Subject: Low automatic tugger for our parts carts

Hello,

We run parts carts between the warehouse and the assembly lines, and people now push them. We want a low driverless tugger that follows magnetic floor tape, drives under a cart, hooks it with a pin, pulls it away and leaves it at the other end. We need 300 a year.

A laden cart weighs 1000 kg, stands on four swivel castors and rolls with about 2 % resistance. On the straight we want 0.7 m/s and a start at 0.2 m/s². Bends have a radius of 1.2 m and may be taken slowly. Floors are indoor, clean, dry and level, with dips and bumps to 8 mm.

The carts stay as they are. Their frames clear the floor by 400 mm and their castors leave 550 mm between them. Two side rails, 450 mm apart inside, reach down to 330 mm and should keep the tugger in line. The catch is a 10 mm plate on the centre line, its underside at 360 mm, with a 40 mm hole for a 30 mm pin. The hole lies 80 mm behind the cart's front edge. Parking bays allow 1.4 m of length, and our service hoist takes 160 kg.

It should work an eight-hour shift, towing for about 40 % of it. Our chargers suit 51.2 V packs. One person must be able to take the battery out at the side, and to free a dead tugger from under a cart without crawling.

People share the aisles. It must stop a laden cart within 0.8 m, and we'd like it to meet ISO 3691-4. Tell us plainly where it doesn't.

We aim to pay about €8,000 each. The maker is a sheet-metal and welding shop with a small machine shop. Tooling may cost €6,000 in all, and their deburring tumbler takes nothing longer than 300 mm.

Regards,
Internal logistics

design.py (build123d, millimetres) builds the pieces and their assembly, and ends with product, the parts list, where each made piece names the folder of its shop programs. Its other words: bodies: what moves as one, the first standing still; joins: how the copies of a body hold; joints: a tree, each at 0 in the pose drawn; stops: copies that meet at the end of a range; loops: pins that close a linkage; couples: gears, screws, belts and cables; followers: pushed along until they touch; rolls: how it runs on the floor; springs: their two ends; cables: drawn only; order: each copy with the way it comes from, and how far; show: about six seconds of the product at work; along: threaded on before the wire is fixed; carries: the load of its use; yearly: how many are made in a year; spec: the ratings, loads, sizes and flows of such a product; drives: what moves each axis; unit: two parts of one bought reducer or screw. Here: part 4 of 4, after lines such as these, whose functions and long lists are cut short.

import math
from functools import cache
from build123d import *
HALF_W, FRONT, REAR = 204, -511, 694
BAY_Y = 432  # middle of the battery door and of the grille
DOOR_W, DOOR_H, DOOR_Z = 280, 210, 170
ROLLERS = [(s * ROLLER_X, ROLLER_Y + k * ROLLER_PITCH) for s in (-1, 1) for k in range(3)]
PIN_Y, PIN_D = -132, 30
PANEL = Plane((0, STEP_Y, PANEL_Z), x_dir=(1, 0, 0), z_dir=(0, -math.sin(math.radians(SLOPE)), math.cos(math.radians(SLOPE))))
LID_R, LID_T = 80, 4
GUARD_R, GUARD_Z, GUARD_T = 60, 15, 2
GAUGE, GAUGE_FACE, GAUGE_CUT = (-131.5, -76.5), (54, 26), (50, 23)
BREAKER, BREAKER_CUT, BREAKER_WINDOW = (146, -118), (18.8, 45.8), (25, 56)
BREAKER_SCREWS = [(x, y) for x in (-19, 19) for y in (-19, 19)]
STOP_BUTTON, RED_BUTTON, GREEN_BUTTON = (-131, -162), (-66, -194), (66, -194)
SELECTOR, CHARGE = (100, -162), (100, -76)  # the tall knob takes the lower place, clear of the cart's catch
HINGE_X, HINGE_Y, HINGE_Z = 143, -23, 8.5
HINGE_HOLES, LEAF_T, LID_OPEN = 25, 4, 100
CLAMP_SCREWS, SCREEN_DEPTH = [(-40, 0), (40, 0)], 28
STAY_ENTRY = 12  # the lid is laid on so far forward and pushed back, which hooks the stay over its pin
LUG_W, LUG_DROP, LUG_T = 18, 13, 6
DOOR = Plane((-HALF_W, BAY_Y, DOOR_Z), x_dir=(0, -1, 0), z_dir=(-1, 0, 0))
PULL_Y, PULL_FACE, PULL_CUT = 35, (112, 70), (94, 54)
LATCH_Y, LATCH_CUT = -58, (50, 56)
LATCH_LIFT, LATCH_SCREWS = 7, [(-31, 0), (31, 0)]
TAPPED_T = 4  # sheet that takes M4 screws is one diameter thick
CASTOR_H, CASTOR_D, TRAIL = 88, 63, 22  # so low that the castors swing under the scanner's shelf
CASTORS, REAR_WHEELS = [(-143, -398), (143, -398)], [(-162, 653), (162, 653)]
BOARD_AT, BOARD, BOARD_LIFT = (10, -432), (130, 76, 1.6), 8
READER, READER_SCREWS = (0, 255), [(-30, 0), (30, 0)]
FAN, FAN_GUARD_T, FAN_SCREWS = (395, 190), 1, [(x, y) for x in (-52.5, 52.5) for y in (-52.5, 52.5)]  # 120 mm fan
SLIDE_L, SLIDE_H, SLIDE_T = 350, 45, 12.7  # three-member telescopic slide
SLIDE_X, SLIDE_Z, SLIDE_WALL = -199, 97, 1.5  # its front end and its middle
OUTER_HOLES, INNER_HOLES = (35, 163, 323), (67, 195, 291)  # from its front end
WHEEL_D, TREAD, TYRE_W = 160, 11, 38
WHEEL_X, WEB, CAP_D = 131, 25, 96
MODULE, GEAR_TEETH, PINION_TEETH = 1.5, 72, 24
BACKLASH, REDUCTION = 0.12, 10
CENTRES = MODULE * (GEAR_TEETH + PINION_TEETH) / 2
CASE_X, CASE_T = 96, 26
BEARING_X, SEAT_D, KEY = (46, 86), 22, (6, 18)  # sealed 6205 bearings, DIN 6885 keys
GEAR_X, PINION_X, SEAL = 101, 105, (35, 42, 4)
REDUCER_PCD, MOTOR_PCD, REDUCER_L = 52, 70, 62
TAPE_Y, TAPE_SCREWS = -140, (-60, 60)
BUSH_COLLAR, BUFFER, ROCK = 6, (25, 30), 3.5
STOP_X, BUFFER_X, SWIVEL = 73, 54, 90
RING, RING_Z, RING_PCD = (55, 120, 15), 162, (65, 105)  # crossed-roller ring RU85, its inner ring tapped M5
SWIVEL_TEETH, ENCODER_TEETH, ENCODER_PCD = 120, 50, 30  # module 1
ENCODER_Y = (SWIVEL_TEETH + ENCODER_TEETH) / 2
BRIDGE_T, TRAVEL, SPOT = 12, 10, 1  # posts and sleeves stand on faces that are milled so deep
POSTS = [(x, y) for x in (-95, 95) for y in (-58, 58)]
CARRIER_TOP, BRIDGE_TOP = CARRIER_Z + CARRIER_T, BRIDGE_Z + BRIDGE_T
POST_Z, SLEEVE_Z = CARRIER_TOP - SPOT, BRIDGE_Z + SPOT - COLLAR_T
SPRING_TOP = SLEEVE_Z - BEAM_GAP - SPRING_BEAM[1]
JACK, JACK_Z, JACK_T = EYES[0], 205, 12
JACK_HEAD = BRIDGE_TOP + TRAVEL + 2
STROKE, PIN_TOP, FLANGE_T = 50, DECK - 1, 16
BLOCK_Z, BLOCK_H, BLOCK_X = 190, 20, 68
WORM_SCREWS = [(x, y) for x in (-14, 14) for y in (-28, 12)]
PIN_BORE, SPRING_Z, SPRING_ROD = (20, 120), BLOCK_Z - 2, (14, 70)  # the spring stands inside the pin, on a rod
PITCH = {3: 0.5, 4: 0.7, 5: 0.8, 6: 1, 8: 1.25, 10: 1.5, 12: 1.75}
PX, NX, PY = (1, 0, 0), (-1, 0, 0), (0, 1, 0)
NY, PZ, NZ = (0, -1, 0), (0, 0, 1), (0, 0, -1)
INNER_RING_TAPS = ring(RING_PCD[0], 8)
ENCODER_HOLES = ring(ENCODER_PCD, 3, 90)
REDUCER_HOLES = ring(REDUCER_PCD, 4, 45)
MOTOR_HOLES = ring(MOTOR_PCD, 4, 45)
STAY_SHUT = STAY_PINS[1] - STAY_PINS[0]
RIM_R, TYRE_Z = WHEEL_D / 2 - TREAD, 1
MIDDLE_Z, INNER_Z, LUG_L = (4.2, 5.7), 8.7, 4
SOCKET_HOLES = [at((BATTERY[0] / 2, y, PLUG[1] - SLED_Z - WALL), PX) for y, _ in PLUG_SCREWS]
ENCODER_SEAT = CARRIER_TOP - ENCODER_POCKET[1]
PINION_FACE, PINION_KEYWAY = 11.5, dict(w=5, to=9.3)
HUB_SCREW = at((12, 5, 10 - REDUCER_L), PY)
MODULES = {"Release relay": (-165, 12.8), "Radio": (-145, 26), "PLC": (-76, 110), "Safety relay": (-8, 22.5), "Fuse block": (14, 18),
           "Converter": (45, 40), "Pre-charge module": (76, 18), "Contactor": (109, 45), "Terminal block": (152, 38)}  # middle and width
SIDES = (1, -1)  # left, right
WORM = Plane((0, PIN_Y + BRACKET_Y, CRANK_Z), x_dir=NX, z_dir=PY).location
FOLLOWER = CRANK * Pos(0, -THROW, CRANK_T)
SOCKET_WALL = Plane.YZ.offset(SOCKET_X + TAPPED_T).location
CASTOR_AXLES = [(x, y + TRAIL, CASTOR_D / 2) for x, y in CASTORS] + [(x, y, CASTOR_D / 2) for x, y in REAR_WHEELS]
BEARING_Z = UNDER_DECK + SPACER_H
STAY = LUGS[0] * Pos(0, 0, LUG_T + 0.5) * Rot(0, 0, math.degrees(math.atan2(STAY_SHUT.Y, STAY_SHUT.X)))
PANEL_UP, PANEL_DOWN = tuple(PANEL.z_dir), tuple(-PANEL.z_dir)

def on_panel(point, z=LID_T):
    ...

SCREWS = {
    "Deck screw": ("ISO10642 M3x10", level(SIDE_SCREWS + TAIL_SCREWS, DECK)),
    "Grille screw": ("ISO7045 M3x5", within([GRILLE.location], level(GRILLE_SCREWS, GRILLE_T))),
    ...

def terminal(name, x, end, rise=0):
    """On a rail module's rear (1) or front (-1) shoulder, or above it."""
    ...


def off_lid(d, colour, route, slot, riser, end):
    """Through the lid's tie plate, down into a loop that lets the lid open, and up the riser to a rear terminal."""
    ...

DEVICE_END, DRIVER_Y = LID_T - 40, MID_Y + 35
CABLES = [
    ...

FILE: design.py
    off_lid(4, "red", [(96, -159, DEVICE_END), (96, -159, -53), (58, -104, -38)], (5, -2), (-165, -252), terminal("Release relay", -2, 1.12)),
    off_lid(3, "red", [(*GAUGE, LID_T - 20), (*GAUGE, -40)], (-8, 10), (120, -243), terminal("Terminal block", -16, 1.17)),
    *[off_lid(4, "red", [(CHARGE[0], CHARGE[1] + y, DEVICE_END), (CHARGE[0], CHARGE[1] + y, -70), (slot[0], -100 + y, -70)], slot, riser,
              terminal("Terminal block", end, 1.17)) for slot, y, riser, end in (((-1, -14), -3, (186, -264), 9), ((3, -9), 3, (192, -271), 16))],
    off_lid(6, "red", [(146, -79, -48), (146, -58, -48)], (13, 0), (150, -248), terminal("Terminal block", 4, 0.85)),
    off_lid(6, "red", [(146, -157, -40), (146, -180, -40), (124, -172, -70), (60, -110, -59)], (8, -9), (172, -255),
            terminal("Terminal block", 13, 0.85)),
]


# ================================================================ Product
STEEL, WHITE, BLACK = "mild steel S235", "#f0f1ef paint", "#17181a paint"


def made(name, material, finish, **more):
    return {name: {"folder": name.lower().replace(" ", "_"), "material": material, "finish": finish, **more}}


def bought(name, what, finish, grams=None, **more):
    return {name: {"bought": what, "finish": finish, **({"grams": grams} if grams else {}), **more}}


def thread(d, start, end, male=False, pitch=None):
    return {"male": male, "d": d, "pitch": pitch or PITCH[d], "from": list(start), "to": list(end)}


def taps(d, points, z0, z1):
    return [thread(d, (*p, z0), (*p, z1)) for p in points]


def n(name, *numbers):
    """Copies by number; all of a screw's, if none is given."""
    return [f"{name}-{k}" for k in numbers or range(1, len(SCREWS[name][1]) + 1)]


def every(*names):
    return [copy for name in names for copy in n(name)]


def share(name, k):
    """The left (1) or right (2) half of a screw's copies."""
    half = len(n(name)) // 2
    return n(name)[(k - 1) * half:k * half]


def one(*names, k=1):
    return [f"{name}-{k}" for name in names]


def put(copies, way=PZ, travel=60):
    return {"put": copies, "from": list(way), "travel": travel}


def via(copies, *moves):
    return {"put": copies, "path": [[round(v, 3) for v in m] for m in moves]}


def drive_in(name, travel=60, copies=None):
    copies = copies or n(name)
    place = SCREWS[name][1][int(copies[0].rpartition("-")[2]) - 1]
    return put(copies, [round(v, 5) for v in Plane(place).z_dir], travel)


def group(name, *steps):
    return {"group": name, "steps": [{"put": steps[0]}, *steps[1:]]}


def hinge(name, on, point, axis, **more):
    return {"name": name, "type": "hinge", "on": on, "moves": name, "at": list(point), "axis": list(axis), **more}


def slide(name, on, point, axis, travel, **more):
    return {**hinge(name, on, point, axis, range=travel, **more), "type": "slide"}


FOUR, SIX, HANDS = (1, 2, 3, 4), range(1, 7), {1: "left", 2: "right"}
BARREL = [thread(22, (0, 0, 0), (0, 0, -14), True, 1)]
MOTOR = "servo motor 60 mm 48 V 400 W 3000 rpm 1.27 Nm with 24 V brake and encoder"
REDUCER = "planetary reducer PLE60 10:1, sealed, its 14 mm shaft ordered 20 long"
WORM_MOTOR = "DC gear motor 5840 with worm, 24 V 1.6 A 20 rpm 5 Nm, self-locking"
CASTOR, FIXED_CASTOR = "swivel castor 63 x 25 polyurethane 80 kg", "fixed castor 63 x 25 polyurethane 80 kg"
SCREEN_UNIT, BREAKER_UNIT = "touch screen 4.3 inch 24 V 8 W", "DC circuit breaker switch 1-pole 32 A 125 V with panel flange"
STOP_UNIT = "emergency stop switch 22 mm 2 NC, twist release"
HALT_UNIT, START_UNIT = "push button switch 22 mm red 24 V", "push button switch 22 mm green 24 V"
SELECTOR_UNIT, CHARGE_UNIT = "selector switch 22 mm, three positions, lit green 24 V", "charging socket 22 mm 2-pole 25 A"
SCANNER_UNIT = "laser obstacle scanner 24 V 3 W, 3 m, switchable stop and warning fields, outputs high while clear and healthy"
HINGE_UNIT = "offset torque hinge 40 x 40, 3.5 Nm"
PULL_UNIT = "recessed spring-loaded chest handle 112 x 70"
LATCH_UNIT = "flush slam latch 50 x 56 with spring"
RING_UNIT = "crossed roller bearing RU85 55 x 120 x 15, sealed"
SLIDE_UNIT = "telescopic ball slide 45 x 12.7 x 350, full extension, 45 kg a pair, M4 threads in the inner member"
ENCODER_UNIT = "multi-turn absolute encoder 38 mm 24 V, 6 mm shaft"  # it turns 432 degrees from stop to stop
FAN_UNIT, M6_END = "fan 120 x 25 24 V 4 W", [thread(6, (0, 0, 0), (0, 0, -11), True)]
BLACK_SCREWS = ("Hinge foot screw", "Hinge leaf screw", "Handle screw", "Breaker screw", "Flange screw", "Cap screw", "Axle screw")
WELDED = ["Shell", "Bumper band", "Rear wall", "Nose bulkhead", "Surround", "Shelf", "Slot wall", "Nose floor", "Castor plate", "Wheel plate",
          "Stringer", "Mid bulkhead", "Rear bulkhead", "Battery floor", "Socket wall", "Runner", "Ledge", "Rear ledge", "Beam seat", "Lift bar"]

PIECES = {
    **{k: v for name in WELDED + ["Deck", "Lid", "Guard", "Battery door", "Sled", "Tie plate", "Stay lug"]
       for k, v in made(name, STEEL, WHITE).items()},
    **{k: v for name in ("Bridge", "Carrier", "Jack bar", "Stop plate", "Pin bracket", "Spring seat", "Crank", "Screen clamp", "Lid stay",
                         "Spring beam") for k, v in made(name, STEEL, "zinc steel").items()},
    **{k: v for name in ("Sleeve", "Yoke", "Rocker pin", "Axle tube", "Drive wheel", "Pin flange", "Pin block")
       for k, v in made(name, "steel C45", "blackened steel").items()},
    **{k: v for name in ("Axle", "Axle gear", "Pinion") for k, v in made(name, "alloy steel 42CrMo4", "blackened steel").items()},
    **{k: v for name in ("Rocker bush", "Pin bush") for k, v in made(name, "phosphor bronze", "bronze").items()},
    **{k: v for name in ("Gear case", "Gear cover", "Swivel gear", "Bush spacer") for k, v in made(name, "aluminium 6061-T6", "aluminium").items()},
    **{k: v for name in ("Roller spacer", "Stop post", "Jack spacer", "Spring guide")
       for k, v in made(name, "free-cutting steel 11SMnPb30", "zinc steel").items()},
    **{k: v for name in ("Guide roller", "Encoder pinion", "Cable guide") for k, v in made(name, "acetal (POM)", "#f5f3ec plastic").items()},
    **{k: v for name in ("Left lens", "Right lens") for k, v in made(name, "resin", "#d80f1e plastic").items()},
    **{k: v for name in ("Suspension spring", "Pin spring") for k, v in made(name, "spring steel", "blackened steel").items()},
    **made("Post", "hardened shaft steel", "steel"),
    **made("Grille", STEEL, BLACK),
    **made("Hub cap", STEEL, "blackened steel"),
    **made("Tow pin", "alloy steel 42CrMo4", "blackened steel"),
    **made("Tyre", "TPU", "#d9a81e plastic"),
    **made("Bumper rail", "aluminium 6063-T6", BLACK),
    **made("Sensor tray", "aluminium 5052-H32", "aluminium"),
    **made("Output board", "FR4", "green plastic"),
    **{name: {"bought": size, "finish": "blackened steel" if name in BLACK_SCREWS else "zinc steel"} for name, (size, _) in SCREWS.items()},
    **bought("Roller bearing inner", "BEARING 608", "steel"),
    **bought("Roller bearing outer", "BEARING 608", "steel"),
    **bought("Axle bearing inner", "BEARING 6205", "steel"),
    **bought("Axle bearing outer", "BEARING 6205", "steel"),
    **bought("Follower bearing inner", "BEARING 625", "steel"),
    **bought("Follower bearing outer", "BEARING 625", "steel"),
    **bought("Follower washer", "spacer washer 5 x 8 x 1", "steel", material="steel"),
    **bought("Roller screw", "ultra-low head socket screw M8 x 25", "zinc steel", material="steel",
             threads=[thread(8, (0, 0, 0), (0, 0, -25), True)]),
    **bought("Stay screw", "low head shoulder screw 7 x 4, M5", "zinc steel", material="steel", threads=[thread(5, (0, 0, 0), (0, 0, -LUG_T), True)]),
    **bought("Bumper nut", "CLINCH M4", "zinc steel"),
    **bought("Battery nut", "CLINCH M5", "zinc steel"),
    **bought("Bridge dowel", "ISO2338 6x20", "steel"),
    **bought("Cover dowel", "ISO2338 4x12", "steel"),
    **bought("Ball bush", "linear ball bushing LM20UU 20 x 32 x 42, sealed", "steel", 87),
    **bought("Circlip", "circlip DIN 472 32 x 1.2", "blackened steel", material="spring steel", flexible=True),
    **bought("Scanner nut", "ISO4032 M4", "zinc steel"),
    **bought("Preload nut", "ISO4032 M8", "zinc steel"),
    **bought("Antenna nut", "ISO4035 M12x1", "zinc steel"),
    **bought("Switch nut", "ISO4035 M8x1", "zinc steel"),
    **bought("Guard standoff", f"STANDOFF M4x{GUARD_Z}", "zinc steel"),
    **bought("Board standoff", "hexagon spacer M3 x 8, male and female", "brass", material="brass",
             threads=[thread(3, (0, 0, 0), (0, 0, -TAPPED_T), True), *taps(3, [(0, 0)], BOARD_LIFT, BOARD_LIFT - 6)]),
    **bought("Foot washer", "thick washer DIN 6340 M8", "zinc steel", material="steel"),
    **bought("Post washer", "washer ISO 7094 M8", "zinc steel", material="steel"),
    **bought("Pinion washer", "washer ISO 7094 M5", "zinc steel", material="steel"),
    **bought("Key", "parallel key DIN 6885 6 x 6 x 18", "steel", material="steel"),
    **bought("Guide screw", "shoulder screw ISO 7379 8 x 20", "blackened steel", material="steel", threads=M6_END),
    **bought("Ring nut", "panel nut M22 x 1", "zinc steel", 7, threads=[thread(22, (0, 0, 4), (0, 0, 0), pitch=1)]),
    **bought("Lip seal", "lip seal 35 x 42 x 4", "black rubber", material="rubber NBR"),
    **bought("Wiper", "wiper ring 30 x 36 x 4", "black rubber", material="rubber NBR"),
    **bought("Grommet", "grommet for a 40 mm hole in 4 mm sheet", "black rubber", material="rubber EPDM"),
    **bought("Nose grommet", "grommet for a 40 mm hole in 3 mm sheet", "black rubber", material="rubber EPDM"),
    **bought("Small grommet", "grommet for a 10 mm hole", "black rubber", material="rubber EPDM"),
    **bought("Buffer", "polyurethane rubber buffer 25 x 30, 90 Shore A, with a steel M6 insert", "#b3262a rubber", material="TPU",
             threads=taps(6, [(0, 0)], 0, -8)),
    **bought("Pin buffer", "polyurethane rubber buffer washer 30 x 42 x 5, 70 Shore A", "#b3262a rubber", material="TPU"),
    **bought("Drawer buffer", "rubber buffer 40 x 40 with a steel M8 insert", "black rubber", material="rubber NR", threads=taps(8, [(0, 0)], 0, -10)),
    **bought("Cable insert", "slit multi-cable grommet for a 40 mm bore", "black rubber", material="rubber NBR"),
    **bought("Bulkhead insert", "slit multi-cable grommet for a 40 mm hole in 4 mm sheet", "black rubber", material="rubber NBR"),
    **bought("Safety edge", "contact safety edge 25 x 30, cut to length", "#18181b rubber", material="rubber EPDM"),
    **bought("Bumper cap", "end cap for the safety edge", "#202024 rubber", material="rubber EPDM"),
    **bought("Left LED strip", "flexible LED strip red 24 V 4 W", "#ffb060 plastic", 8),
    **bought("Right LED strip", "flexible LED strip red 24 V 4 W", "#ffb060 plastic", 8),
    **bought("Laser scanner", SCANNER_UNIT, "black plastic", 180),
    **bought("Antenna", "puck antenna 2.4 GHz, M12 stud", "black plastic", 45, threads=[thread(12, (0, 0, 0), (0, 0, -12), True, 1)]),
    **bought("Hinge foot", HINGE_UNIT, "stainless steel", 28),
    **bought("Hinge leaf", HINGE_UNIT, "stainless steel", 28),
    **bought("Bow handle", "bow handle, 100 mm centres", "chrome", 80),
    **bought("Touch screen", SCREEN_UNIT, "#1c1d21 plastic", 230, threads=taps(4, CLAMP_SCREWS, -SCREEN_DEPTH, 9 - SCREEN_DEPTH)),
    **bought("Screen glass", SCREEN_UNIT, "#6f9fe0 plastic", 20),
    **bought("Battery gauge", "battery gauge 48 V 0.5 W, snap-in", "black plastic", 25),
    **bought("Breaker", BREAKER_UNIT, "#dcdcda plastic", 130, threads=taps(3, BREAKER_SCREWS, -LID_T, -LID_T - 5)),
    **bought("Breaker toggle", BREAKER_UNIT, "#1838a8 plastic", 3),
    **bought("Emergency stop", STOP_UNIT, "chrome", 45, threads=BARREL),
    **bought("Mushroom head", STOP_UNIT, "#b3262a plastic", 12),
    **bought("Halt button", HALT_UNIT, "chrome", 35, threads=BARREL),
    **bought("Red cap", HALT_UNIT, "#ec4a48 plastic", 3),
    **bought("Start button", START_UNIT, "chrome", 35, threads=BARREL),
    **bought("Green cap", START_UNIT, "#55b79c plastic", 3),
    **bought("Selector switch", SELECTOR_UNIT, "chrome", 40, threads=BARREL),
    **bought("Selector knob", SELECTOR_UNIT, "#0a7870 plastic", 6),
    **bought("Charging socket", CHARGE_UNIT, "chrome", 40, threads=BARREL),
    **bought("Socket insert", CHARGE_UNIT, "black plastic", 5),
    **bought("Pull dish", PULL_UNIT, "stainless steel", 150),
    **bought("Pull bail", PULL_UNIT, "chrome", 45),
    **bought("Latch case", LATCH_UNIT, "stainless steel", 50),
    **bought("Latch slide", LATCH_UNIT, "stainless steel", 40),
    **bought("Battery", "LiFePO4 battery pack 51.2 V 30 Ah with BMS protection, thermistor and 40 A fuse", "#26456e paint", 14500,
             threads=[thread(4, p.position, p.position - Vector(8, 0)) for p in SOCKET_HOLES]),
    **bought("Drawer plug", "drawer connector plug 75 A, shrouded pins floating by 1.5 mm", "#b3262a plastic", 75),
    **bought("Drawer socket", "drawer connector socket 75 A, touch-proof", "#b3262a plastic", 55),
    **bought("Slide outer", SLIDE_UNIT, "zinc steel", 200),
    **bought("Slide middle", SLIDE_UNIT, "zinc steel", 170),
    **bought("Slide inner", SLIDE_UNIT, "zinc steel", 110, threads=taps(4, [(x, 0) for x in INNER_HOLES], SLIDE_T, INNER_Z)),
    **bought("Slewing ring outer", RING_UNIT, "steel", 640),
    **bought("Slewing ring inner", RING_UNIT, "steel", 360, threads=taps(5, INNER_RING_TAPS, 0, RING[2])),
    **bought("Swivel encoder", ENCODER_UNIT, "aluminium", 110, threads=taps(3, ENCODER_HOLES, 0, 6)),
    **bought("Encoder shaft", ENCODER_UNIT, "steel", 6),
    **bought("Reducer", REDUCER, "aluminium", 720, threads=taps(5, REDUCER_HOLES, 0, -10) + taps(4, MOTOR_HOLES, -REDUCER_L, 10 - REDUCER_L)),
    **bought("Reducer output", REDUCER, "steel", 90,
             threads=taps(5, [(0, 0)], PINION_X - CASE_X + PINION_FACE - 0.5, PINION_X - CASE_X + PINION_FACE - 12.5)),
    **bought("Reducer input", REDUCER, "steel", 120, threads=[thread(4, HUB_SCREW.position - Vector(0, 5.5), HUB_SCREW.position - Vector(0, 16))]),
    **bought("Drive motor", MOTOR, BLACK, 1300),
    **bought("Motor rotor", MOTOR, "steel", 400),
    **bought("Tape sensor", "magnetic tape guide sensor 16-point 24 V 2 W", "#26456e plastic", 190,
             threads=taps(4, [(x, 0) for x in TAPE_SCREWS], 0, -9)),
    **bought("Pin motor", WORM_MOTOR, "zinc steel", 340, threads=taps(4, WORM_SCREWS, 0, -9)),
    **bought("Pin motor shaft", WORM_MOTOR, "steel", 20),
    **bought("Limit switch", "inductive proximity sensor M8 x 1, 24 V, 4 mm range", "chrome", 15,
             threads=[thread(8, (0, 0, 0), (0, 0, 30), True, 1)]),
    **bought("Castor top", CASTOR, "zinc steel", 130),
    **bought("Castor fork", CASTOR, "zinc steel", 140),
    **bought("Castor wheel", CASTOR, "#a8322a plastic", 110),
    **bought("Rear fork", FIXED_CASTOR, "zinc steel", 160),
    **bought("Rear wheel", FIXED_CASTOR, "#a8322a plastic", 110),
    **bought("DIN rail", "DIN rail TS35 x 7.5", "zinc steel", material="steel"),
    **bought("Radio", "Wi-Fi client module 2.4 GHz 24 V 3 W, rail clip", "#303338 plastic", 150),
    **bought("PLC", "PLC 24 V 10 W, 16 in, 16 out, CAN and RS-485, rail clip", "#5a6068 plastic", 520),
    **bought("Safety relay", "two-channel safety relay 24 V 2 W, three inputs, instant contacts 15 ms, rail clip", "#e8c410 plastic", 180),
    **bought("Release relay", "relay module with two changeover contacts 6 A, coil 24 V 0.5 W, rail clip", "#303338 plastic", 55),
    **bought("Standby battery", "LiFePO4 standby battery 25.6 V 1.5 Ah with charger, BMS protection, thermistor and 5 A fuse", "#26456e plastic", 520),
    **bought("Fuse block", "fuse terminal block with 2 A, 3 A and 4 A fuses, rail clip", "#8a8d90 plastic", 60),
    **bought("Pre-charge module", "pre-charge relay module 48 V 47 ohm, coil 24 V 1 W, rail clip", "#303338 plastic", 90),
    **bought("Braking resistor", "braking resistor 10 ohm, aluminium housed, 130 x 30", "aluminium", 140),
    **bought("Converter", "DC-DC converter 48 V to 24 V 10 A, rail clip", "aluminium", 520),
    **bought("Contactor", "DC contactor 2-pole 50 A with mirror contact, coil 24 V 3 W, rail clip", "#dcdcda plastic", 380),
    **bought("Terminal block", "distribution terminal block 76 A with 1 A, 6 A and 20 A fuses, rail clip", "#8a8d90 plastic", 130),
    **bought("Sounder", "music sounder speaker 24 V 10 W", "black plastic", 110),
    **bought("Servo driver", "servo driver 48 V 10 A, 30 A peak, CAN, STO, brake and chopper outputs", "#2a2c30 paint", 550),
    **bought("Tag reader", "RFID tag reader sensor 24 V 2 W", "#e8c410 plastic", 160, threads=taps(4, READER_SCREWS, 0, -9)),
    **bought("Fan", FAN_UNIT, "black plastic", 110),
    **bought("Fan guard", "pressed steel finger guard 120 mm", "chrome", material="steel"),
    **bought("Fan rotor", FAN_UNIT, "black plastic", 45),
}

PRESSED = {"stop": (STOP_BUTTON, "Mushroom head", 4), "halt": (RED_BUTTON, "Red cap", 3), "start": (GREEN_BUTTON, "Green cap", 3)}  # and their travel
BODIES = {
    "frame": ["Shell-1"],
    "carrier": [*one("Carrier", "Slewing ring outer", "Swivel encoder", "Jack bar"), *n("Stop post", 1, 2), *n("Jack spacer", 1, 2),
                *[c for k in FOUR for c in one("Post", "Foot washer", "Post washer", k=k)],
                *every("Foot screw", "Post screw", "Stop screw", "Outer ring screw", "Encoder screw")],
    "jack": n("Jack screw"),
    "swivel": [*one("Yoke", "Stop plate", "Swivel gear", "Slewing ring inner", "Rocker pin", "Cable insert"), *n("Buffer", 1, 2),
               *every("Rocker set screw", "Buffer screw", "Inner ring screw")],
    "encoder": one("Encoder shaft", "Encoder pinion", "Encoder set screw"),
    "rocker": [*one("Axle tube", "Sensor tray", "Tape sensor"), *n("Axle bearing outer", *FOUR), *n("Cover dowel", *FOUR),
               *[c for k in HANDS for c in one("Rocker bush", "Gear case", "Gear cover", "Lip seal", "Reducer", "Drive motor", k=k)],
               *every("Tube screw", "Reducer screw", "Motor screw", "Cover screw", "Tray screw", "Tape screw")],
    **{f"{hand} wheel": [*one("Axle", "Axle gear", "Drive wheel", "Tyre", "Hub cap", "Axle screw", k=k), *share("Cap screw", k),
                         *n("Key", 2 * k - 1, 2 * k), *n("Axle bearing inner", 2 * k - 1, 2 * k)] for k, hand in HANDS.items()},

    **{f"{hand} pinion": one("Pinion", "Reducer output", "Pinion washer", "Pinion screw", k=k) for k, hand in HANDS.items()},
    **{f"{hand} rotor": one("Motor rotor", "Reducer input", "Hub screw", k=k) for k, hand in HANDS.items()},
    "crank": one("Crank", "Pin motor shaft", "Crank set screw", "Follower washer", "Follower bearing inner", "Follower screw"),
    "follower": one("Follower bearing outer"),
    "pin": one("Tow pin", "Pin block", "Pin buffer", "Pin set screw") + n("Guide screw", 1, 2),
    **{f"roller {k}": one("Guide roller", "Roller bearing outer", k=k) for k in SIX},
    **{f"castor {k}": n("Castor fork", k) for k in HANDS},
    **{f"castor wheel {k}": n("Castor wheel", k) for k in HANDS},
    **{f"rear wheel {k}": n("Rear wheel", k) for k in HANDS},
    "lid": [*one("Lid", "Stay lug", "Stay screw", "Guard", "Bow handle", "Touch screen", "Screen glass", "Screen clamp", "Battery gauge", "Breaker",
                 "Emergency stop", "Halt button", "Start button", "Selector switch", "Charging socket", "Socket insert"),
            "Tie plate-1", "Grommet-4", *n("Guard standoff", *SIX), *n("Hinge leaf", 1, 2), *n("Ring nut", *FOUR, 5),
            *every("Hinge leaf screw", "Handle screw", "Guard screw", "Breaker screw", "Clamp screw")],
    "stay": one("Lid stay"),
    **{name: one(cap) for name, (_, cap, _) in PRESSED.items()},
    "selector": one("Selector knob"),
    "breaker": one("Breaker toggle"),
    **{f"slide {k}": n("Slide middle", k) for k in HANDS},
    "drawer": [*one("Battery door", "Sled", "Battery", "Drawer socket", "Pull dish", "Latch case"), *n("Slide inner", 1, 2), *n("Battery nut", *FOUR),
               *every("Pull screw", "Latch screw", "Socket screw", "Sled screw", "Battery screw")],
    "latch": one("Latch slide"),
    "bail": one("Pull bail"),
    "fan": one("Fan rotor"),
}

JACK_TURN = 360 * (JACK_HEAD - BRIDGE_TOP + TRAVEL) / PITCH[10]
JOINTS = [
    # Suspension and rocker let the tyres follow dips and bumps of 10 and 9 mm; on a flat floor both stay at 0
    slide("suspension", "frame", (0, 0, CARRIER_TOP), PZ, [-TRAVEL, TRAVEL], moves="carrier"),
    {**hinge("jack", "carrier", (*JACK, JACK_Z), NZ, range=[0, JACK_TURN], after={"suspension": TRAVEL}), "type": "screw", "pitch": PITCH[10]},
    hinge("swivel", "carrier", (0, 0, RING_Z), PZ, range=[-SWIVEL, SWIVEL]),
    hinge("encoder", "carrier", (0, ENCODER_Y, ENCODER_SEAT), PZ),
    hinge("rocker", "swivel", (0, 0, WHEEL_D / 2), PY, range=[-ROCK, ROCK]),
    *[hinge(f"{hand} wheel", "rocker", (s * BEARING_X[1], 0, WHEEL_D / 2), PX) for s, hand in zip(SIDES, HANDS.values())],
    *[hinge(f"{hand} {part}", "rocker", (s * x, -s * CENTRES, WHEEL_D / 2), PX) for s, hand in zip(SIDES, HANDS.values())
      for part, x in (("pinion", CASE_X), ("rotor", CASE_X - REDUCER_L))],
    hinge("crank", "frame", WORM.position, PY),
    hinge("follower", "crank", FOLLOWER.position, PY),
    slide("pin", "frame", (0, PIN_Y, PIN_TOP), PZ, [0, STROKE]),
    *[hinge(f"roller {k}", "frame", (*p, BEARING_Z), PZ) for k, p in zip(SIX, ROLLERS)],
    *[hinge(f"castor {k}", "frame", (*p, CASTOR_H - 11), PZ) for k, p in zip(HANDS, CASTORS)],
    *[hinge(f"castor wheel {k}", f"castor {k}", p, PX) for k, p in zip(HANDS, CASTOR_AXLES[:2])],
    *[hinge(f"rear wheel {k}", "frame", p, PX) for k, p in zip(HANDS, CASTOR_AXLES[2:])],
    hinge("lid", "frame", on_panel((0, HINGE_Y), HINGE_Z).position, NX, range=[0, LID_OPEN], holds_by=one("Hinge foot", "Hinge leaf")),
    hinge("stay", "lid", STAY.position, PX),
    # The springs and catches of switches, latch and bail lie inside these bought units
    *[slide(name, "lid", on_panel(point).position, PANEL_DOWN, [0, travel]) for name, (point, _, travel) in PRESSED.items()],
    hinge("selector", "lid", on_panel(SELECTOR).position, PANEL_DOWN, range=[-60, 60]),  # release, manual, automatic
    hinge("breaker", "lid", on_panel(BREAKER).position, NX, range=[0, 70], holds_by=one("Breaker", "Breaker toggle")),
    *[slide(name, on, (SLIDE_X, BAY_Y, SLIDE_Z), NX, [0, SLIDE_L / 2], after={"latch": LATCH_LIFT, **{f"slide {k}": SLIDE_L / 2 for k in out}})
      for name, on, out in (("slide 1", "frame", ()), ("slide 2", "frame", (1,)), ("drawer", "slide 1", (1, 2)))],
    slide("latch", "drawer", (-HALF_W + 9, BAY_Y, DOOR_Z + LATCH_Y), PZ, [0, LATCH_LIFT]),
    hinge("bail", "drawer", DOOR.from_local_coords((0, PULL_Y + 14, -4)), PY, range=[0, 90], holds_by="hand"),
    hinge("fan", "frame", (SOCKET_WALL * Pos(FAN)).position, PX),
]

# The body is MIG welded, and its outer seams are ground flush.
SEAMS = [
    *[(c, "Shell-1") for c in one("Bumper band", "Rear wall", "Nose bulkhead", "Surround", "Slot wall", "Nose floor", "Castor plate", "Wheel plate",
                                  "Mid bulkhead", "Rear bulkhead", "Battery floor") + n("Ledge", 1, 2) + n("Stringer", 1, 2)],
    *[(c, "Nose bulkhead-1") for c in one("Nose floor", "Castor plate") + n("Stringer", 1, 2) + n("Beam seat", 1, 2)],
    *[(c, "Mid bulkhead-1") for c in one("Battery floor") + n("Stringer", 1, 2)],
    *[(c, "Rear bulkhead-1") for c in one("Battery floor", "Socket wall", "Wheel plate")],
    *[(c, "Battery floor-1") for c in one("Socket wall") + n("Runner", 1, 2)],
    ("Rear ledge-1", "Rear wall-1"), ("Wheel plate-1", "Rear wall-1"),
    ("Slot wall-1", "Shelf-1"), ("Slot wall-1", "Nose floor-1"), ("Shelf-1", "Bumper band-1"),
    *[(bar, ledge) for bar in n("Lift bar", 1, 2) for ledge in n("Ledge", 1, 2)], *[one("Beam seat", "Ledge", k=k) for k in HANDS],
    ("Stay lug-2", "Surround-1"), ("Tie plate-1", "Lid-1"), ("Stay lug-1", "Lid-1"), ("Sled-1", "Battery door-1"), ("Spring seat-1", "Pin bracket-1"),
]
JOINS = [
    *[[a, b, "weld"] for a, b in SEAMS],
    *[[c, "Bridge-1", "press"] for c in n("Sleeve", *FOUR)],
    *[[*one("Circlip", "Sleeve", k=k), "snap"] for k in FOUR],
    *[[f"Bridge dowel-{k}", f"Stringer-{3 - k}", "press"] for k in HANDS],
    *[[f"Cover dowel-{k}", f"Gear case-{(k + 1) // 2}", "press"] for k in FOUR],
    *[[c, "Bumper band-1", "press"] for c in n("Bumper nut", 1, 2, 3)], *[[c, "Shell-1", "press"] for c in n("Bumper nut", 4, 5)],
    *[[c, "Sled-1", "press"] for c in n("Battery nut", *FOUR)],
    *[[c, "Lid-1", "press"] for c in n("Guard standoff", *SIX)],
    *[[*one("Roller bearing outer", "Guide roller", k=k), how] for k in SIX for how in ("press", "snap")],
    *[[f"Axle bearing inner-{k}", f"Axle-{(k + 1) // 2}", "press"] for k in FOUR],
    *[[c, "Axle tube-1", "press"] for c in n("Rocker bush", 1, 2)],
    *[[*one("Lip seal", "Gear cover", k=k), "press"] for k in HANDS],
    *[[*one("Motor rotor", "Reducer input", k=k), "clamp"] for k in HANDS],  # the reducer's own clamping hub
    *[[*one("Tyre", "Drive wheel", k=k), "overmould"] for k in HANDS],
    ["Pin bush-1", "Pin flange-1", "press"], ["Wiper-1", "Pin flange-1", "press"], ["Cable insert-1", "Yoke-1", "press"],
    *[["Cable guide-1", "Bridge-1", how] for how in ("press", "snap")],
    ["Battery gauge-1", "Lid-1", "snap"], ["Safety edge-1", "Bumper rail-1", "snap"],
    *[[name + "-1", "DIN rail-1", "snap"] for name in MODULES],
    *[[c, "Safety edge-1", "glue"] for c in n("Bumper cap", 1, 2)],
    ["Left LED strip-1", "Shell-1", "glue"], ["Right LED strip-1", "Shell-1", "glue"],
]


def wheel_drive(k):
    """Axle, case with its motor, gears, cover and wheel of one side."""
    out, back, pair = (SIDES[k - 1], 0, 0), (-SIDES[k - 1], 0, 0), (2 * k - 1, 2 * k)
    return [
        group(f"axle {k}", n("Axle", k), put(one("Axle bearing inner", "Axle bearing outer", k=pair[0]), back, 30),
              put(one("Axle bearing inner", "Axle bearing outer", k=pair[1]), out, 80), put(n("Key", *pair), (0, SIDES[k - 1], 0), 20)),
        put([f"@axle {k}"], out, 70),
        group(f"case {k}", n("Gear case", k), put(n("Cover dowel", *pair), out, 15),
              put(one("Reducer", "Reducer output", "Reducer input", k=k), back, 40),
              drive_in("Reducer screw", 40, share("Reducer screw", k)), put(one("Drive motor", "Motor rotor", k=k), back, 45),
              drive_in("Motor screw", 140, share("Motor screw", k)), drive_in("Hub screw", 60, n("Hub screw", k)),
              put(n("Pinion", k), out, 30), put(n("Pinion washer", k), out, 20), drive_in("Pinion screw", 30, n("Pinion screw", k))),
        put([f"@case {k}"], out, 260), drive_in("Tube screw", 70, share("Tube screw", k)), put(n("Axle gear", k), out, 70),
        group(f"cover {k}", n("Gear cover", k), put(n("Lip seal", k), out, 15)),
        put([f"@cover {k}"], out, 50), drive_in("Cover screw", 60, share("Cover screw", k)),
        group(f"wheel {k}", n("Drive wheel", k), {"put": n("Tyre", k), "in_place": "poured"}), put([f"@wheel {k}"], out, 40),
        put(n("Hub cap", k), out, 30), drive_in("Cap screw", 30, share("Cap screw", k)), drive_in("Axle screw", 40, n("Axle screw", k))]


def guide(k):
    """A sleeve with its two ball bushes."""
    return [group(f"sleeve {k}", n("Sleeve", k), put(n("Ball bush", 2 * k), NZ, 110), put(n("Bush spacer", k), NZ, 70),
                  put(n("Ball bush", 2 * k - 1), NZ, 55), put(n("Circlip", k), NZ, 10)), put([f"@sleeve {k}"], NZ, 70)]


def corner_way(s):
    return (s * 0.7071, -0.7071, 0)


PANEL_PAIRS = [("Emergency stop", "Mushroom head"), ("Halt button", "Red cap"), ("Start button", "Green cap"), ("Selector switch", "Selector knob"),
               ("Charging socket", "Socket insert")]
DRAWER_OUT = {copy: [-SLIDE_L, 0, 0] for copy in BODIES["drawer"] + BODIES["latch"] + BODIES["bail"]
              if not copy.startswith(("Battery-", "Battery screw", "Drawer socket", "Socket screw"))}
ORDER = [
    # The welded body: the skin, and the inner frame that slides into it from behind
    {"put": ["Shell-1"]}, put(n("Bumper nut", 4), PX, 20), put(n("Bumper nut", 5), NX, 20),
    group("band", one("Bumper band"), put(n("Bumper nut", 1, 2, 3), PY, 20)), put(["@band"], NZ, 50),
    group("inner frame", one("Battery floor"), put(n("Runner", 1, 2) + one("Socket wall"), PZ, 20), put(one("Rear bulkhead"), PY, 20),
          put(one("Wheel plate"), PY, 20), put(one("Mid bulkhead"), NY, 20),
          *[group(f"stringer {k}", n("Stringer", k), put(n("Bridge dowel", 3 - k), NZ, 20)) for k in HANDS],
          *[put([f"@stringer {k}"], NY, 20) for k in HANDS],
          group("nose", one("Nose bulkhead"), put(n("Beam seat", 1, 2), PY, 40), put(one("Castor plate"), NY, 20), put(one("Nose floor"), NY, 20),
                put(one("Slot wall"), NZ, 100), put(one("Shelf"), NZ, 30)),
          put(["@nose"], NY, 20)),
    put(["@inner frame"], PY, 1200), put(one("Rear wall"), PY, 50),
    group("surround", one("Surround"), put(n("Stay lug", 2), PANEL_DOWN, 25)), put(["@surround"], PZ, 60),
    put(n("Ledge", 1, 2), PZ, 30), put(one("Rear ledge"), PZ, 20), put(n("Lift bar", 1, 2), PZ, 30),
    put(n("Nose grommet", 1, 2) + n("Grommet", 1, 2) + n("Bulkhead insert", 1), NY, 15), put(n("Bulkhead insert", 2), PY, 15),
    put(n("Grommet", 3), PZ, 15),
    put(n("Small grommet", 1, 2, 3), NY, 90),
    # The drive unit, complete with its bridge
    group("drive unit", one("Carrier"), put(one("Slewing ring inner", "Slewing ring outer"), NZ, 20), drive_in("Outer ring screw", 30),
          put(one("Swivel encoder", "Encoder shaft"), PZ, 40), drive_in("Encoder screw", 40),
          put(n("Stop post", 1, 2), NZ, 10), put(n("Jack spacer", 1, 2), PZ, 10), put(one("Jack bar"), PZ, 20), drive_in("Stop screw", 60),
          put(one("Swivel gear"), NZ, 25), put(one("Encoder pinion"), NZ, 25), drive_in("Encoder set screw", 40),
          group("stop plate", one("Stop plate"), put(n("Buffer", 1, 2), NZ, 15), drive_in("Buffer screw", 15)), put(["@stop plate"], NZ, 25),
          group("yoke", one("Yoke"), put(one("Cable insert"), PZ, 25)), put(["@yoke"], NZ, 60), drive_in("Inner ring screw", 120),
          put(n("Post", *FOUR), PZ, 20), put(n("Foot washer", *FOUR), NZ, 10), drive_in("Foot screw", 40), put(n("Suspension spring", *FOUR), PZ, 145),
          put(n("Spring beam", 1, 2), PZ, 100),
          group("bridge", one("Bridge"), *[step for k in FOUR for step in guide(k)], put(one("Cable guide"), PZ, 60)), put(["@bridge"], PZ, 130),
          put(n("Post washer", *FOUR), PZ, 20), drive_in("Post screw", 30), drive_in("Jack screw", 70),
          put(n("Preload nut", 1, 2), PZ, 20), drive_in("Preload screw", 40),
          group("tube", one("Axle tube"), put(n("Rocker bush", 1), PY, 45), put(n("Rocker bush", 2), NY, 45)), put(["@tube"], NZ, 70),
          put(one("Rocker pin"), PY, 90), drive_in("Rocker set screw", 40), *wheel_drive(1), *wheel_drive(2),
          group("tray", one("Sensor tray"), put(one("Tape sensor"), NZ, 30), drive_in("Tape screw", 20)), put(["@tray"], NZ, 50),
          drive_in("Tray screw", 50)),
    put(["@drive unit"], NZ, 330), drive_in("Bridge screw", 250),
    # The pin unit, which comes and goes through the deck's opening
    group("pin unit", one("Pin bracket"), put(one("Spring seat"), PY, 20),
          group("guide", one("Pin flange"), put(one("Pin bush"), NZ, 80), put(one("Wiper"), PZ, 15)),
          put(["@guide"], PZ, 80), drive_in("Flange screw", 25), put(one("Pin motor", "Pin motor shaft"), NY, 30), drive_in("Worm screw", 25),
          group("crank", one("Crank"), put(one("Follower washer"), PY, 20), put(one("Follower bearing inner", "Follower bearing outer"), PY, 20),
                drive_in("Follower screw", 25)),
          put(["@crank"], PY, 110), drive_in("Crank set screw", 12), put(one("Pin block"), PY, 100), put(n("Guide screw", 1, 2), NY, 60),
          put(one("Pin buffer"), PY, 60),
          put(one("Spring guide"), PZ, 160), drive_in("Spring guide screw", 25), put(one("Pin spring"), PZ, 160), put(one("Tow pin"), PZ, 160),
          drive_in("Pin set screw", 30), put(n("Limit switch", 1, 2), NY, 45), put(n("Switch nut", 1, 2), NY, 45)),
    via(["@pin unit"], (0, 0, 25), (0, 15, 0), (0, 0, 180)), drive_in("Bracket screw", 30),
    # Support wheels, and the fittings of the rear bay
    *[via(one("Castor top", "Castor fork", "Castor wheel", k=k), (0, 10, 0), (0, 0, -130)) for k in HANDS],
    *[put(one("Rear fork", "Rear wheel", k=k), NZ, 130) for k in HANDS], drive_in("Castor screw", 150),
    *[via(n("Servo driver", k), (0, 25, 0), (0, 0, 230)) for k in HANDS], drive_in("Driver screw", 50),
    put(one("Tag reader"), NZ, 60), drive_in("Reader screw", 300),
    via(one("Braking resistor"), (0, 10, 0), (0, 0, 50)), drive_in("Resistor screw", 30),
    *[via(one("Slide outer", "Slide middle", "Slide inner", k=k), (0, s * 20, 0), (-360, 0, 0)) for k, s in zip(HANDS, SIDES)],
    *[drive_in("Runner screw", 100, share("Runner screw", k)) for k in HANDS],
    put(n("Drawer buffer", 1, 2), NX, 370), drive_in("Drawer buffer screw", 60), put(one("Drawer plug"), PX, 80), drive_in("Plug screw", 60),
    put(one("Fan", "Fan rotor"), PX, 60), put(one("Fan guard"), PX, 60), drive_in("Fan screw", 60),
    # The nose
    put(one("Laser scanner"), NY, 80), drive_in("Scanner screw", 20), put(n("Scanner nut", 1, 2), NZ, 50),
    via(one("Antenna"), (0, 0, 16), (0, -80, 0)), put(one("Antenna nut"), NZ, 40),
    *[put(one(f"{hand.title()} {part}"), corner_way(s), 30) for s, hand in zip(SIDES, HANDS.values()) for part in ("LED strip", "lens")],
    *[via([c], Plane(place).z_dir * 65, (0, 0, 150)) for c, place in zip(n("Lamp screw"), SCREWS["Lamp screw"][1])],
    put(one("Bumper rail"), NY, 160), *[drive_in("Bumper screw", 20, n("Bumper screw", *ks)) for ks in ((1, 2, 3), (4,), (5,))],
    put(one("Safety edge"), NY, 170), put(n("Bumper cap", 1, 2), PY, 30),
    via(one("Standby battery"), (0, 0, 20), (25, 30, 0), (0, 0, 170)), drive_in("Standby screw", 190),
    via(one("DIN rail"), (0, 0, 60), (0, 25, 0), (0, 0, 140)), drive_in("Rail screw", 200),
    via(one("Release relay"), (0, 0, 20), (30, 0, 0), (0, 0, 180)), put(one(*MODULES)[1:], PZ, 200),
    put(n("Board standoff", *SIX), PZ, 190), put(one("Output board"), PZ, 190), drive_in("Board screw", 190),
    put(one("Sounder"), PZ, 190), drive_in("Sounder screw", 190),
    # The lid
    group("lid", one("Lid"), put(["Stay lug-1", "Tie plate-1"], PANEL_DOWN, 20), put(n("Guard standoff", *SIX), PANEL_DOWN, 25),
          put(n("Grommet", 4), PANEL.y_dir, 15), put(one("Lid stay"), PX, 20), put(one("Stay screw"), PX, 20),
          put(one("Touch screen", "Screen glass"), PANEL_UP, 50), put(one("Screen clamp"), PANEL_DOWN, 50), drive_in("Clamp screw", 20),
          put(one("Battery gauge"), PANEL_UP, 35), put(one("Breaker", "Breaker toggle"), PANEL_DOWN, 30), drive_in("Breaker screw", 25),
          *[put(one(*pair), PANEL_UP, 60) for pair in PANEL_PAIRS], put(n("Ring nut", *FOUR, 5), PANEL_DOWN, 70),
          put(one("Bow handle"), PANEL_UP, 40), drive_in("Handle screw", 40),
          *[put(one("Hinge foot", "Hinge leaf", k=k), PANEL_UP, 40) for k in HANDS], drive_in("Hinge leaf screw", 40),
          put(one("Guard"), PANEL_UP, 30), drive_in("Guard screw", 30)),
    put(n("Stay screw", 2), PX, 20), via(["@lid"], PANEL.y_dir * -STAY_ENTRY, PANEL.z_dir * 100), drive_in("Hinge foot screw", 40),
    # Battery, covers and rollers
    group("drawer", one("Sled"), put(one("Battery door"), NX, 20), put(n("Battery nut", *FOUR), NZ, 10),
          via(one("Latch case", "Latch slide"), (5, 0, 0), (0, 0, 250)), drive_in("Latch screw", 15), put(one("Pull dish", "Pull bail"), NX, 25),
          drive_in("Pull screw", 15)),
    put(["@drawer"], NX, 360),  # the latch's sprung bolt lifts over the sill on the way
    *[drive_in("Sled screw", 100, share("Sled screw", k)) for k in HANDS],
    group("battery", one("Battery"), put(one("Drawer socket"), PX, 20), drive_in("Socket screw", 40)),
    {**via(["@battery"], (-SLIDE_L - 8, 0, 0), (0, 0, 280)), "aside": DRAWER_OUT},
    via(n("Battery screw", 1, 2), (0, 0, 200), (10, 0, 0), (0, 0, 80)), drive_in("Battery screw", 280, n("Battery screw", 3, 4)),
    put(one("Grille"), PX, 15), drive_in("Grille screw", 15), put(one("Deck"), PZ, 20), drive_in("Deck screw", 20),
    put(n("Roller spacer", *SIX), PZ, 20),
    *[group(f"roller {k}", n("Guide roller", k), put(one("Roller bearing inner", "Roller bearing outer", k=k), PZ, 15)) for k in SIX],
    *[put([f"@roller {k}"], PZ, 20) for k in SIX], put(n("Roller screw", *SIX), PZ, 35),
]


def steered(angle):
    """The unit has no steering motor: its wheels run against each other."""
    turn = round(angle * (WHEEL_X + TYRE_Z + TYRE_W / 2) / (WHEEL_D / 2))
    return {"swivel": angle, "left wheel": -turn, "right wheel": turn}


RATIO = REDUCTION * GEAR_TEETH / PINION_TEETH  # 30: 1.27 Nm at 92 % gives 35 Nm, and 2790 rpm give 0.78 m/s
product = {
    "name": "Lurking tow-pin AGV, 1000 kg",
    "yearly": 300,
    "pieces": PIECES,
    "bodies": BODIES,
    "joins": JOINS,
    "joints": JOINTS,
    "loops": [{"between": ["stay", "frame"], "type": "slot", "at": list((STAY * Pos(STAY_SHUT.length, 0)).position), "axis": PX,
               "along": list(Plane(STAY).x_dir)}],
    "stops": [
        {"joint": "suspension", "at": TRAVEL, "between": ["Carrier-1", "Sleeve-1"]},
        {"joint": "suspension", "at": -TRAVEL, "between": ["Post washer-1", "Sleeve-1"]},
        {"joint": "jack", "at": JACK_TURN, "between": ["Jack screw-1", "Bridge-1"]},
        {"joint": "swivel", "at": SWIVEL, "between": ["Stop plate-1", "Stop post-2"]},
        {"joint": "swivel", "at": -SWIVEL, "between": ["Stop plate-1", "Stop post-1"]},
        {"joint": "rocker", "at": -ROCK, "between": ["Axle tube-1", "Buffer-1"]},
        {"joint": "rocker", "at": ROCK, "between": ["Axle tube-1", "Buffer-2"]},
        {"joint": "pin", "at": STROKE, "between": one("Pin buffer", "Pin bush")},
        {"joint": "lid", "at": 0, "between": ["Lid-1", "Surround-1"]},
        {"joint": "lid", "at": LID_OPEN, "between": ["Lid stay-1", "Stay screw-2"]},
        {"joint": "slide 1", "at": 0, "between": ["Battery-1", "Drawer buffer-1"]},
        {"joint": "slide 2", "at": 0, "between": one("Slide middle", "Slide outer", k=2)},
        *[{"joint": f"slide {k}", "at": SLIDE_L / 2, "between": one("Slide middle", "Slide outer", k=k)} for k in HANDS],
        *[{"joint": "drawer", "at": end, "between": one("Slide inner", "Slide middle")} for end in (0, SLIDE_L / 2)],
    ],
    "couples": [
        *[{"follows": f"{hand} pinion", "drive": f"{hand} wheel", "ratio": -GEAR_TEETH / PINION_TEETH, "between": one("Pinion", "Axle gear", k=k)}
          for k, hand in HANDS.items()],
        *[{"follows": f"{hand} rotor", "drive": f"{hand} pinion", "ratio": REDUCTION, "between": one("Reducer input", "Reducer output", k=k),
           "unit": True} for k, hand in HANDS.items()],
        {"follows": "encoder", "drive": "swivel", "ratio": -SWIVEL_TEETH / ENCODER_TEETH, "between": one("Encoder pinion", "Swivel gear")},
    ],
    "followers": [{"joint": "pin", "between": one("Pin block", "Follower bearing outer"), "toward": 1}],
    "springs": [
        *[{"copy": f"Suspension spring-{k}", "from": ["carrier", [*p, POST_Z]], "to": ["frame", [*p, SPRING_TOP]]} for k, p in zip(FOUR, POSTS)],
        {"copy": "Pin spring-1", "from": ["frame", [0, PIN_Y, SPRING_Z]], "to": ["pin", [0, PIN_Y, BLOCK_Z + PIN_BORE[1]]]},
    ],
    "drives": [
        *[{"joint": f"{hand} wheel", "by": one("Drive motor", "Motor rotor", k=k), "rated": 35, "peak": 70, "speed": 3000 * 6 / RATIO, "brake": True}
          for k, hand in HANDS.items()],
        {"joint": "crank", "by": one("Pin motor", "Pin motor shaft"), "rated": 5, "peak": 8, "speed": 120},
    ],
    "rolls": {"along": NY, "wheels": [*[[f"{hand} wheel", f"Tyre-{k}"] for k, hand in HANDS.items()],
                                      *[[f"{part.lower()} {k}", f"{part}-{k}"] for part in ("Castor wheel", "Rear wheel") for k in HANDS]]},
    "cables": CABLES,
    "order": ORDER,
    "show": [
        {"move": steered(45), "seconds": 0.6},
        {"move": steered(-45), "seconds": 0.9},
        {"move": steered(0), "seconds": 0.6},
        {"move": {"roll": 500}, "seconds": 1.2},
        {"move": {"crank": 180}, "seconds": 1.2},
        {"light": True, "seconds": 0.3},
        {"move": {"roll": 1100}, "seconds": 1.3},
        {"move": {"roll": 1095}, "seconds": 0.2},  # backing off takes the cart's load from the pin before it is lowered
        {"move": {"crank": 360}, "seconds": 1},
    ],
    "carries": [{"on": ["Tow pin-1"], "newtons": 830, "way": NY}],
    "spec": {"size": [None, 1237, 353], "grams": 120000, "volts": 51.2, "run_hours": 8},
}
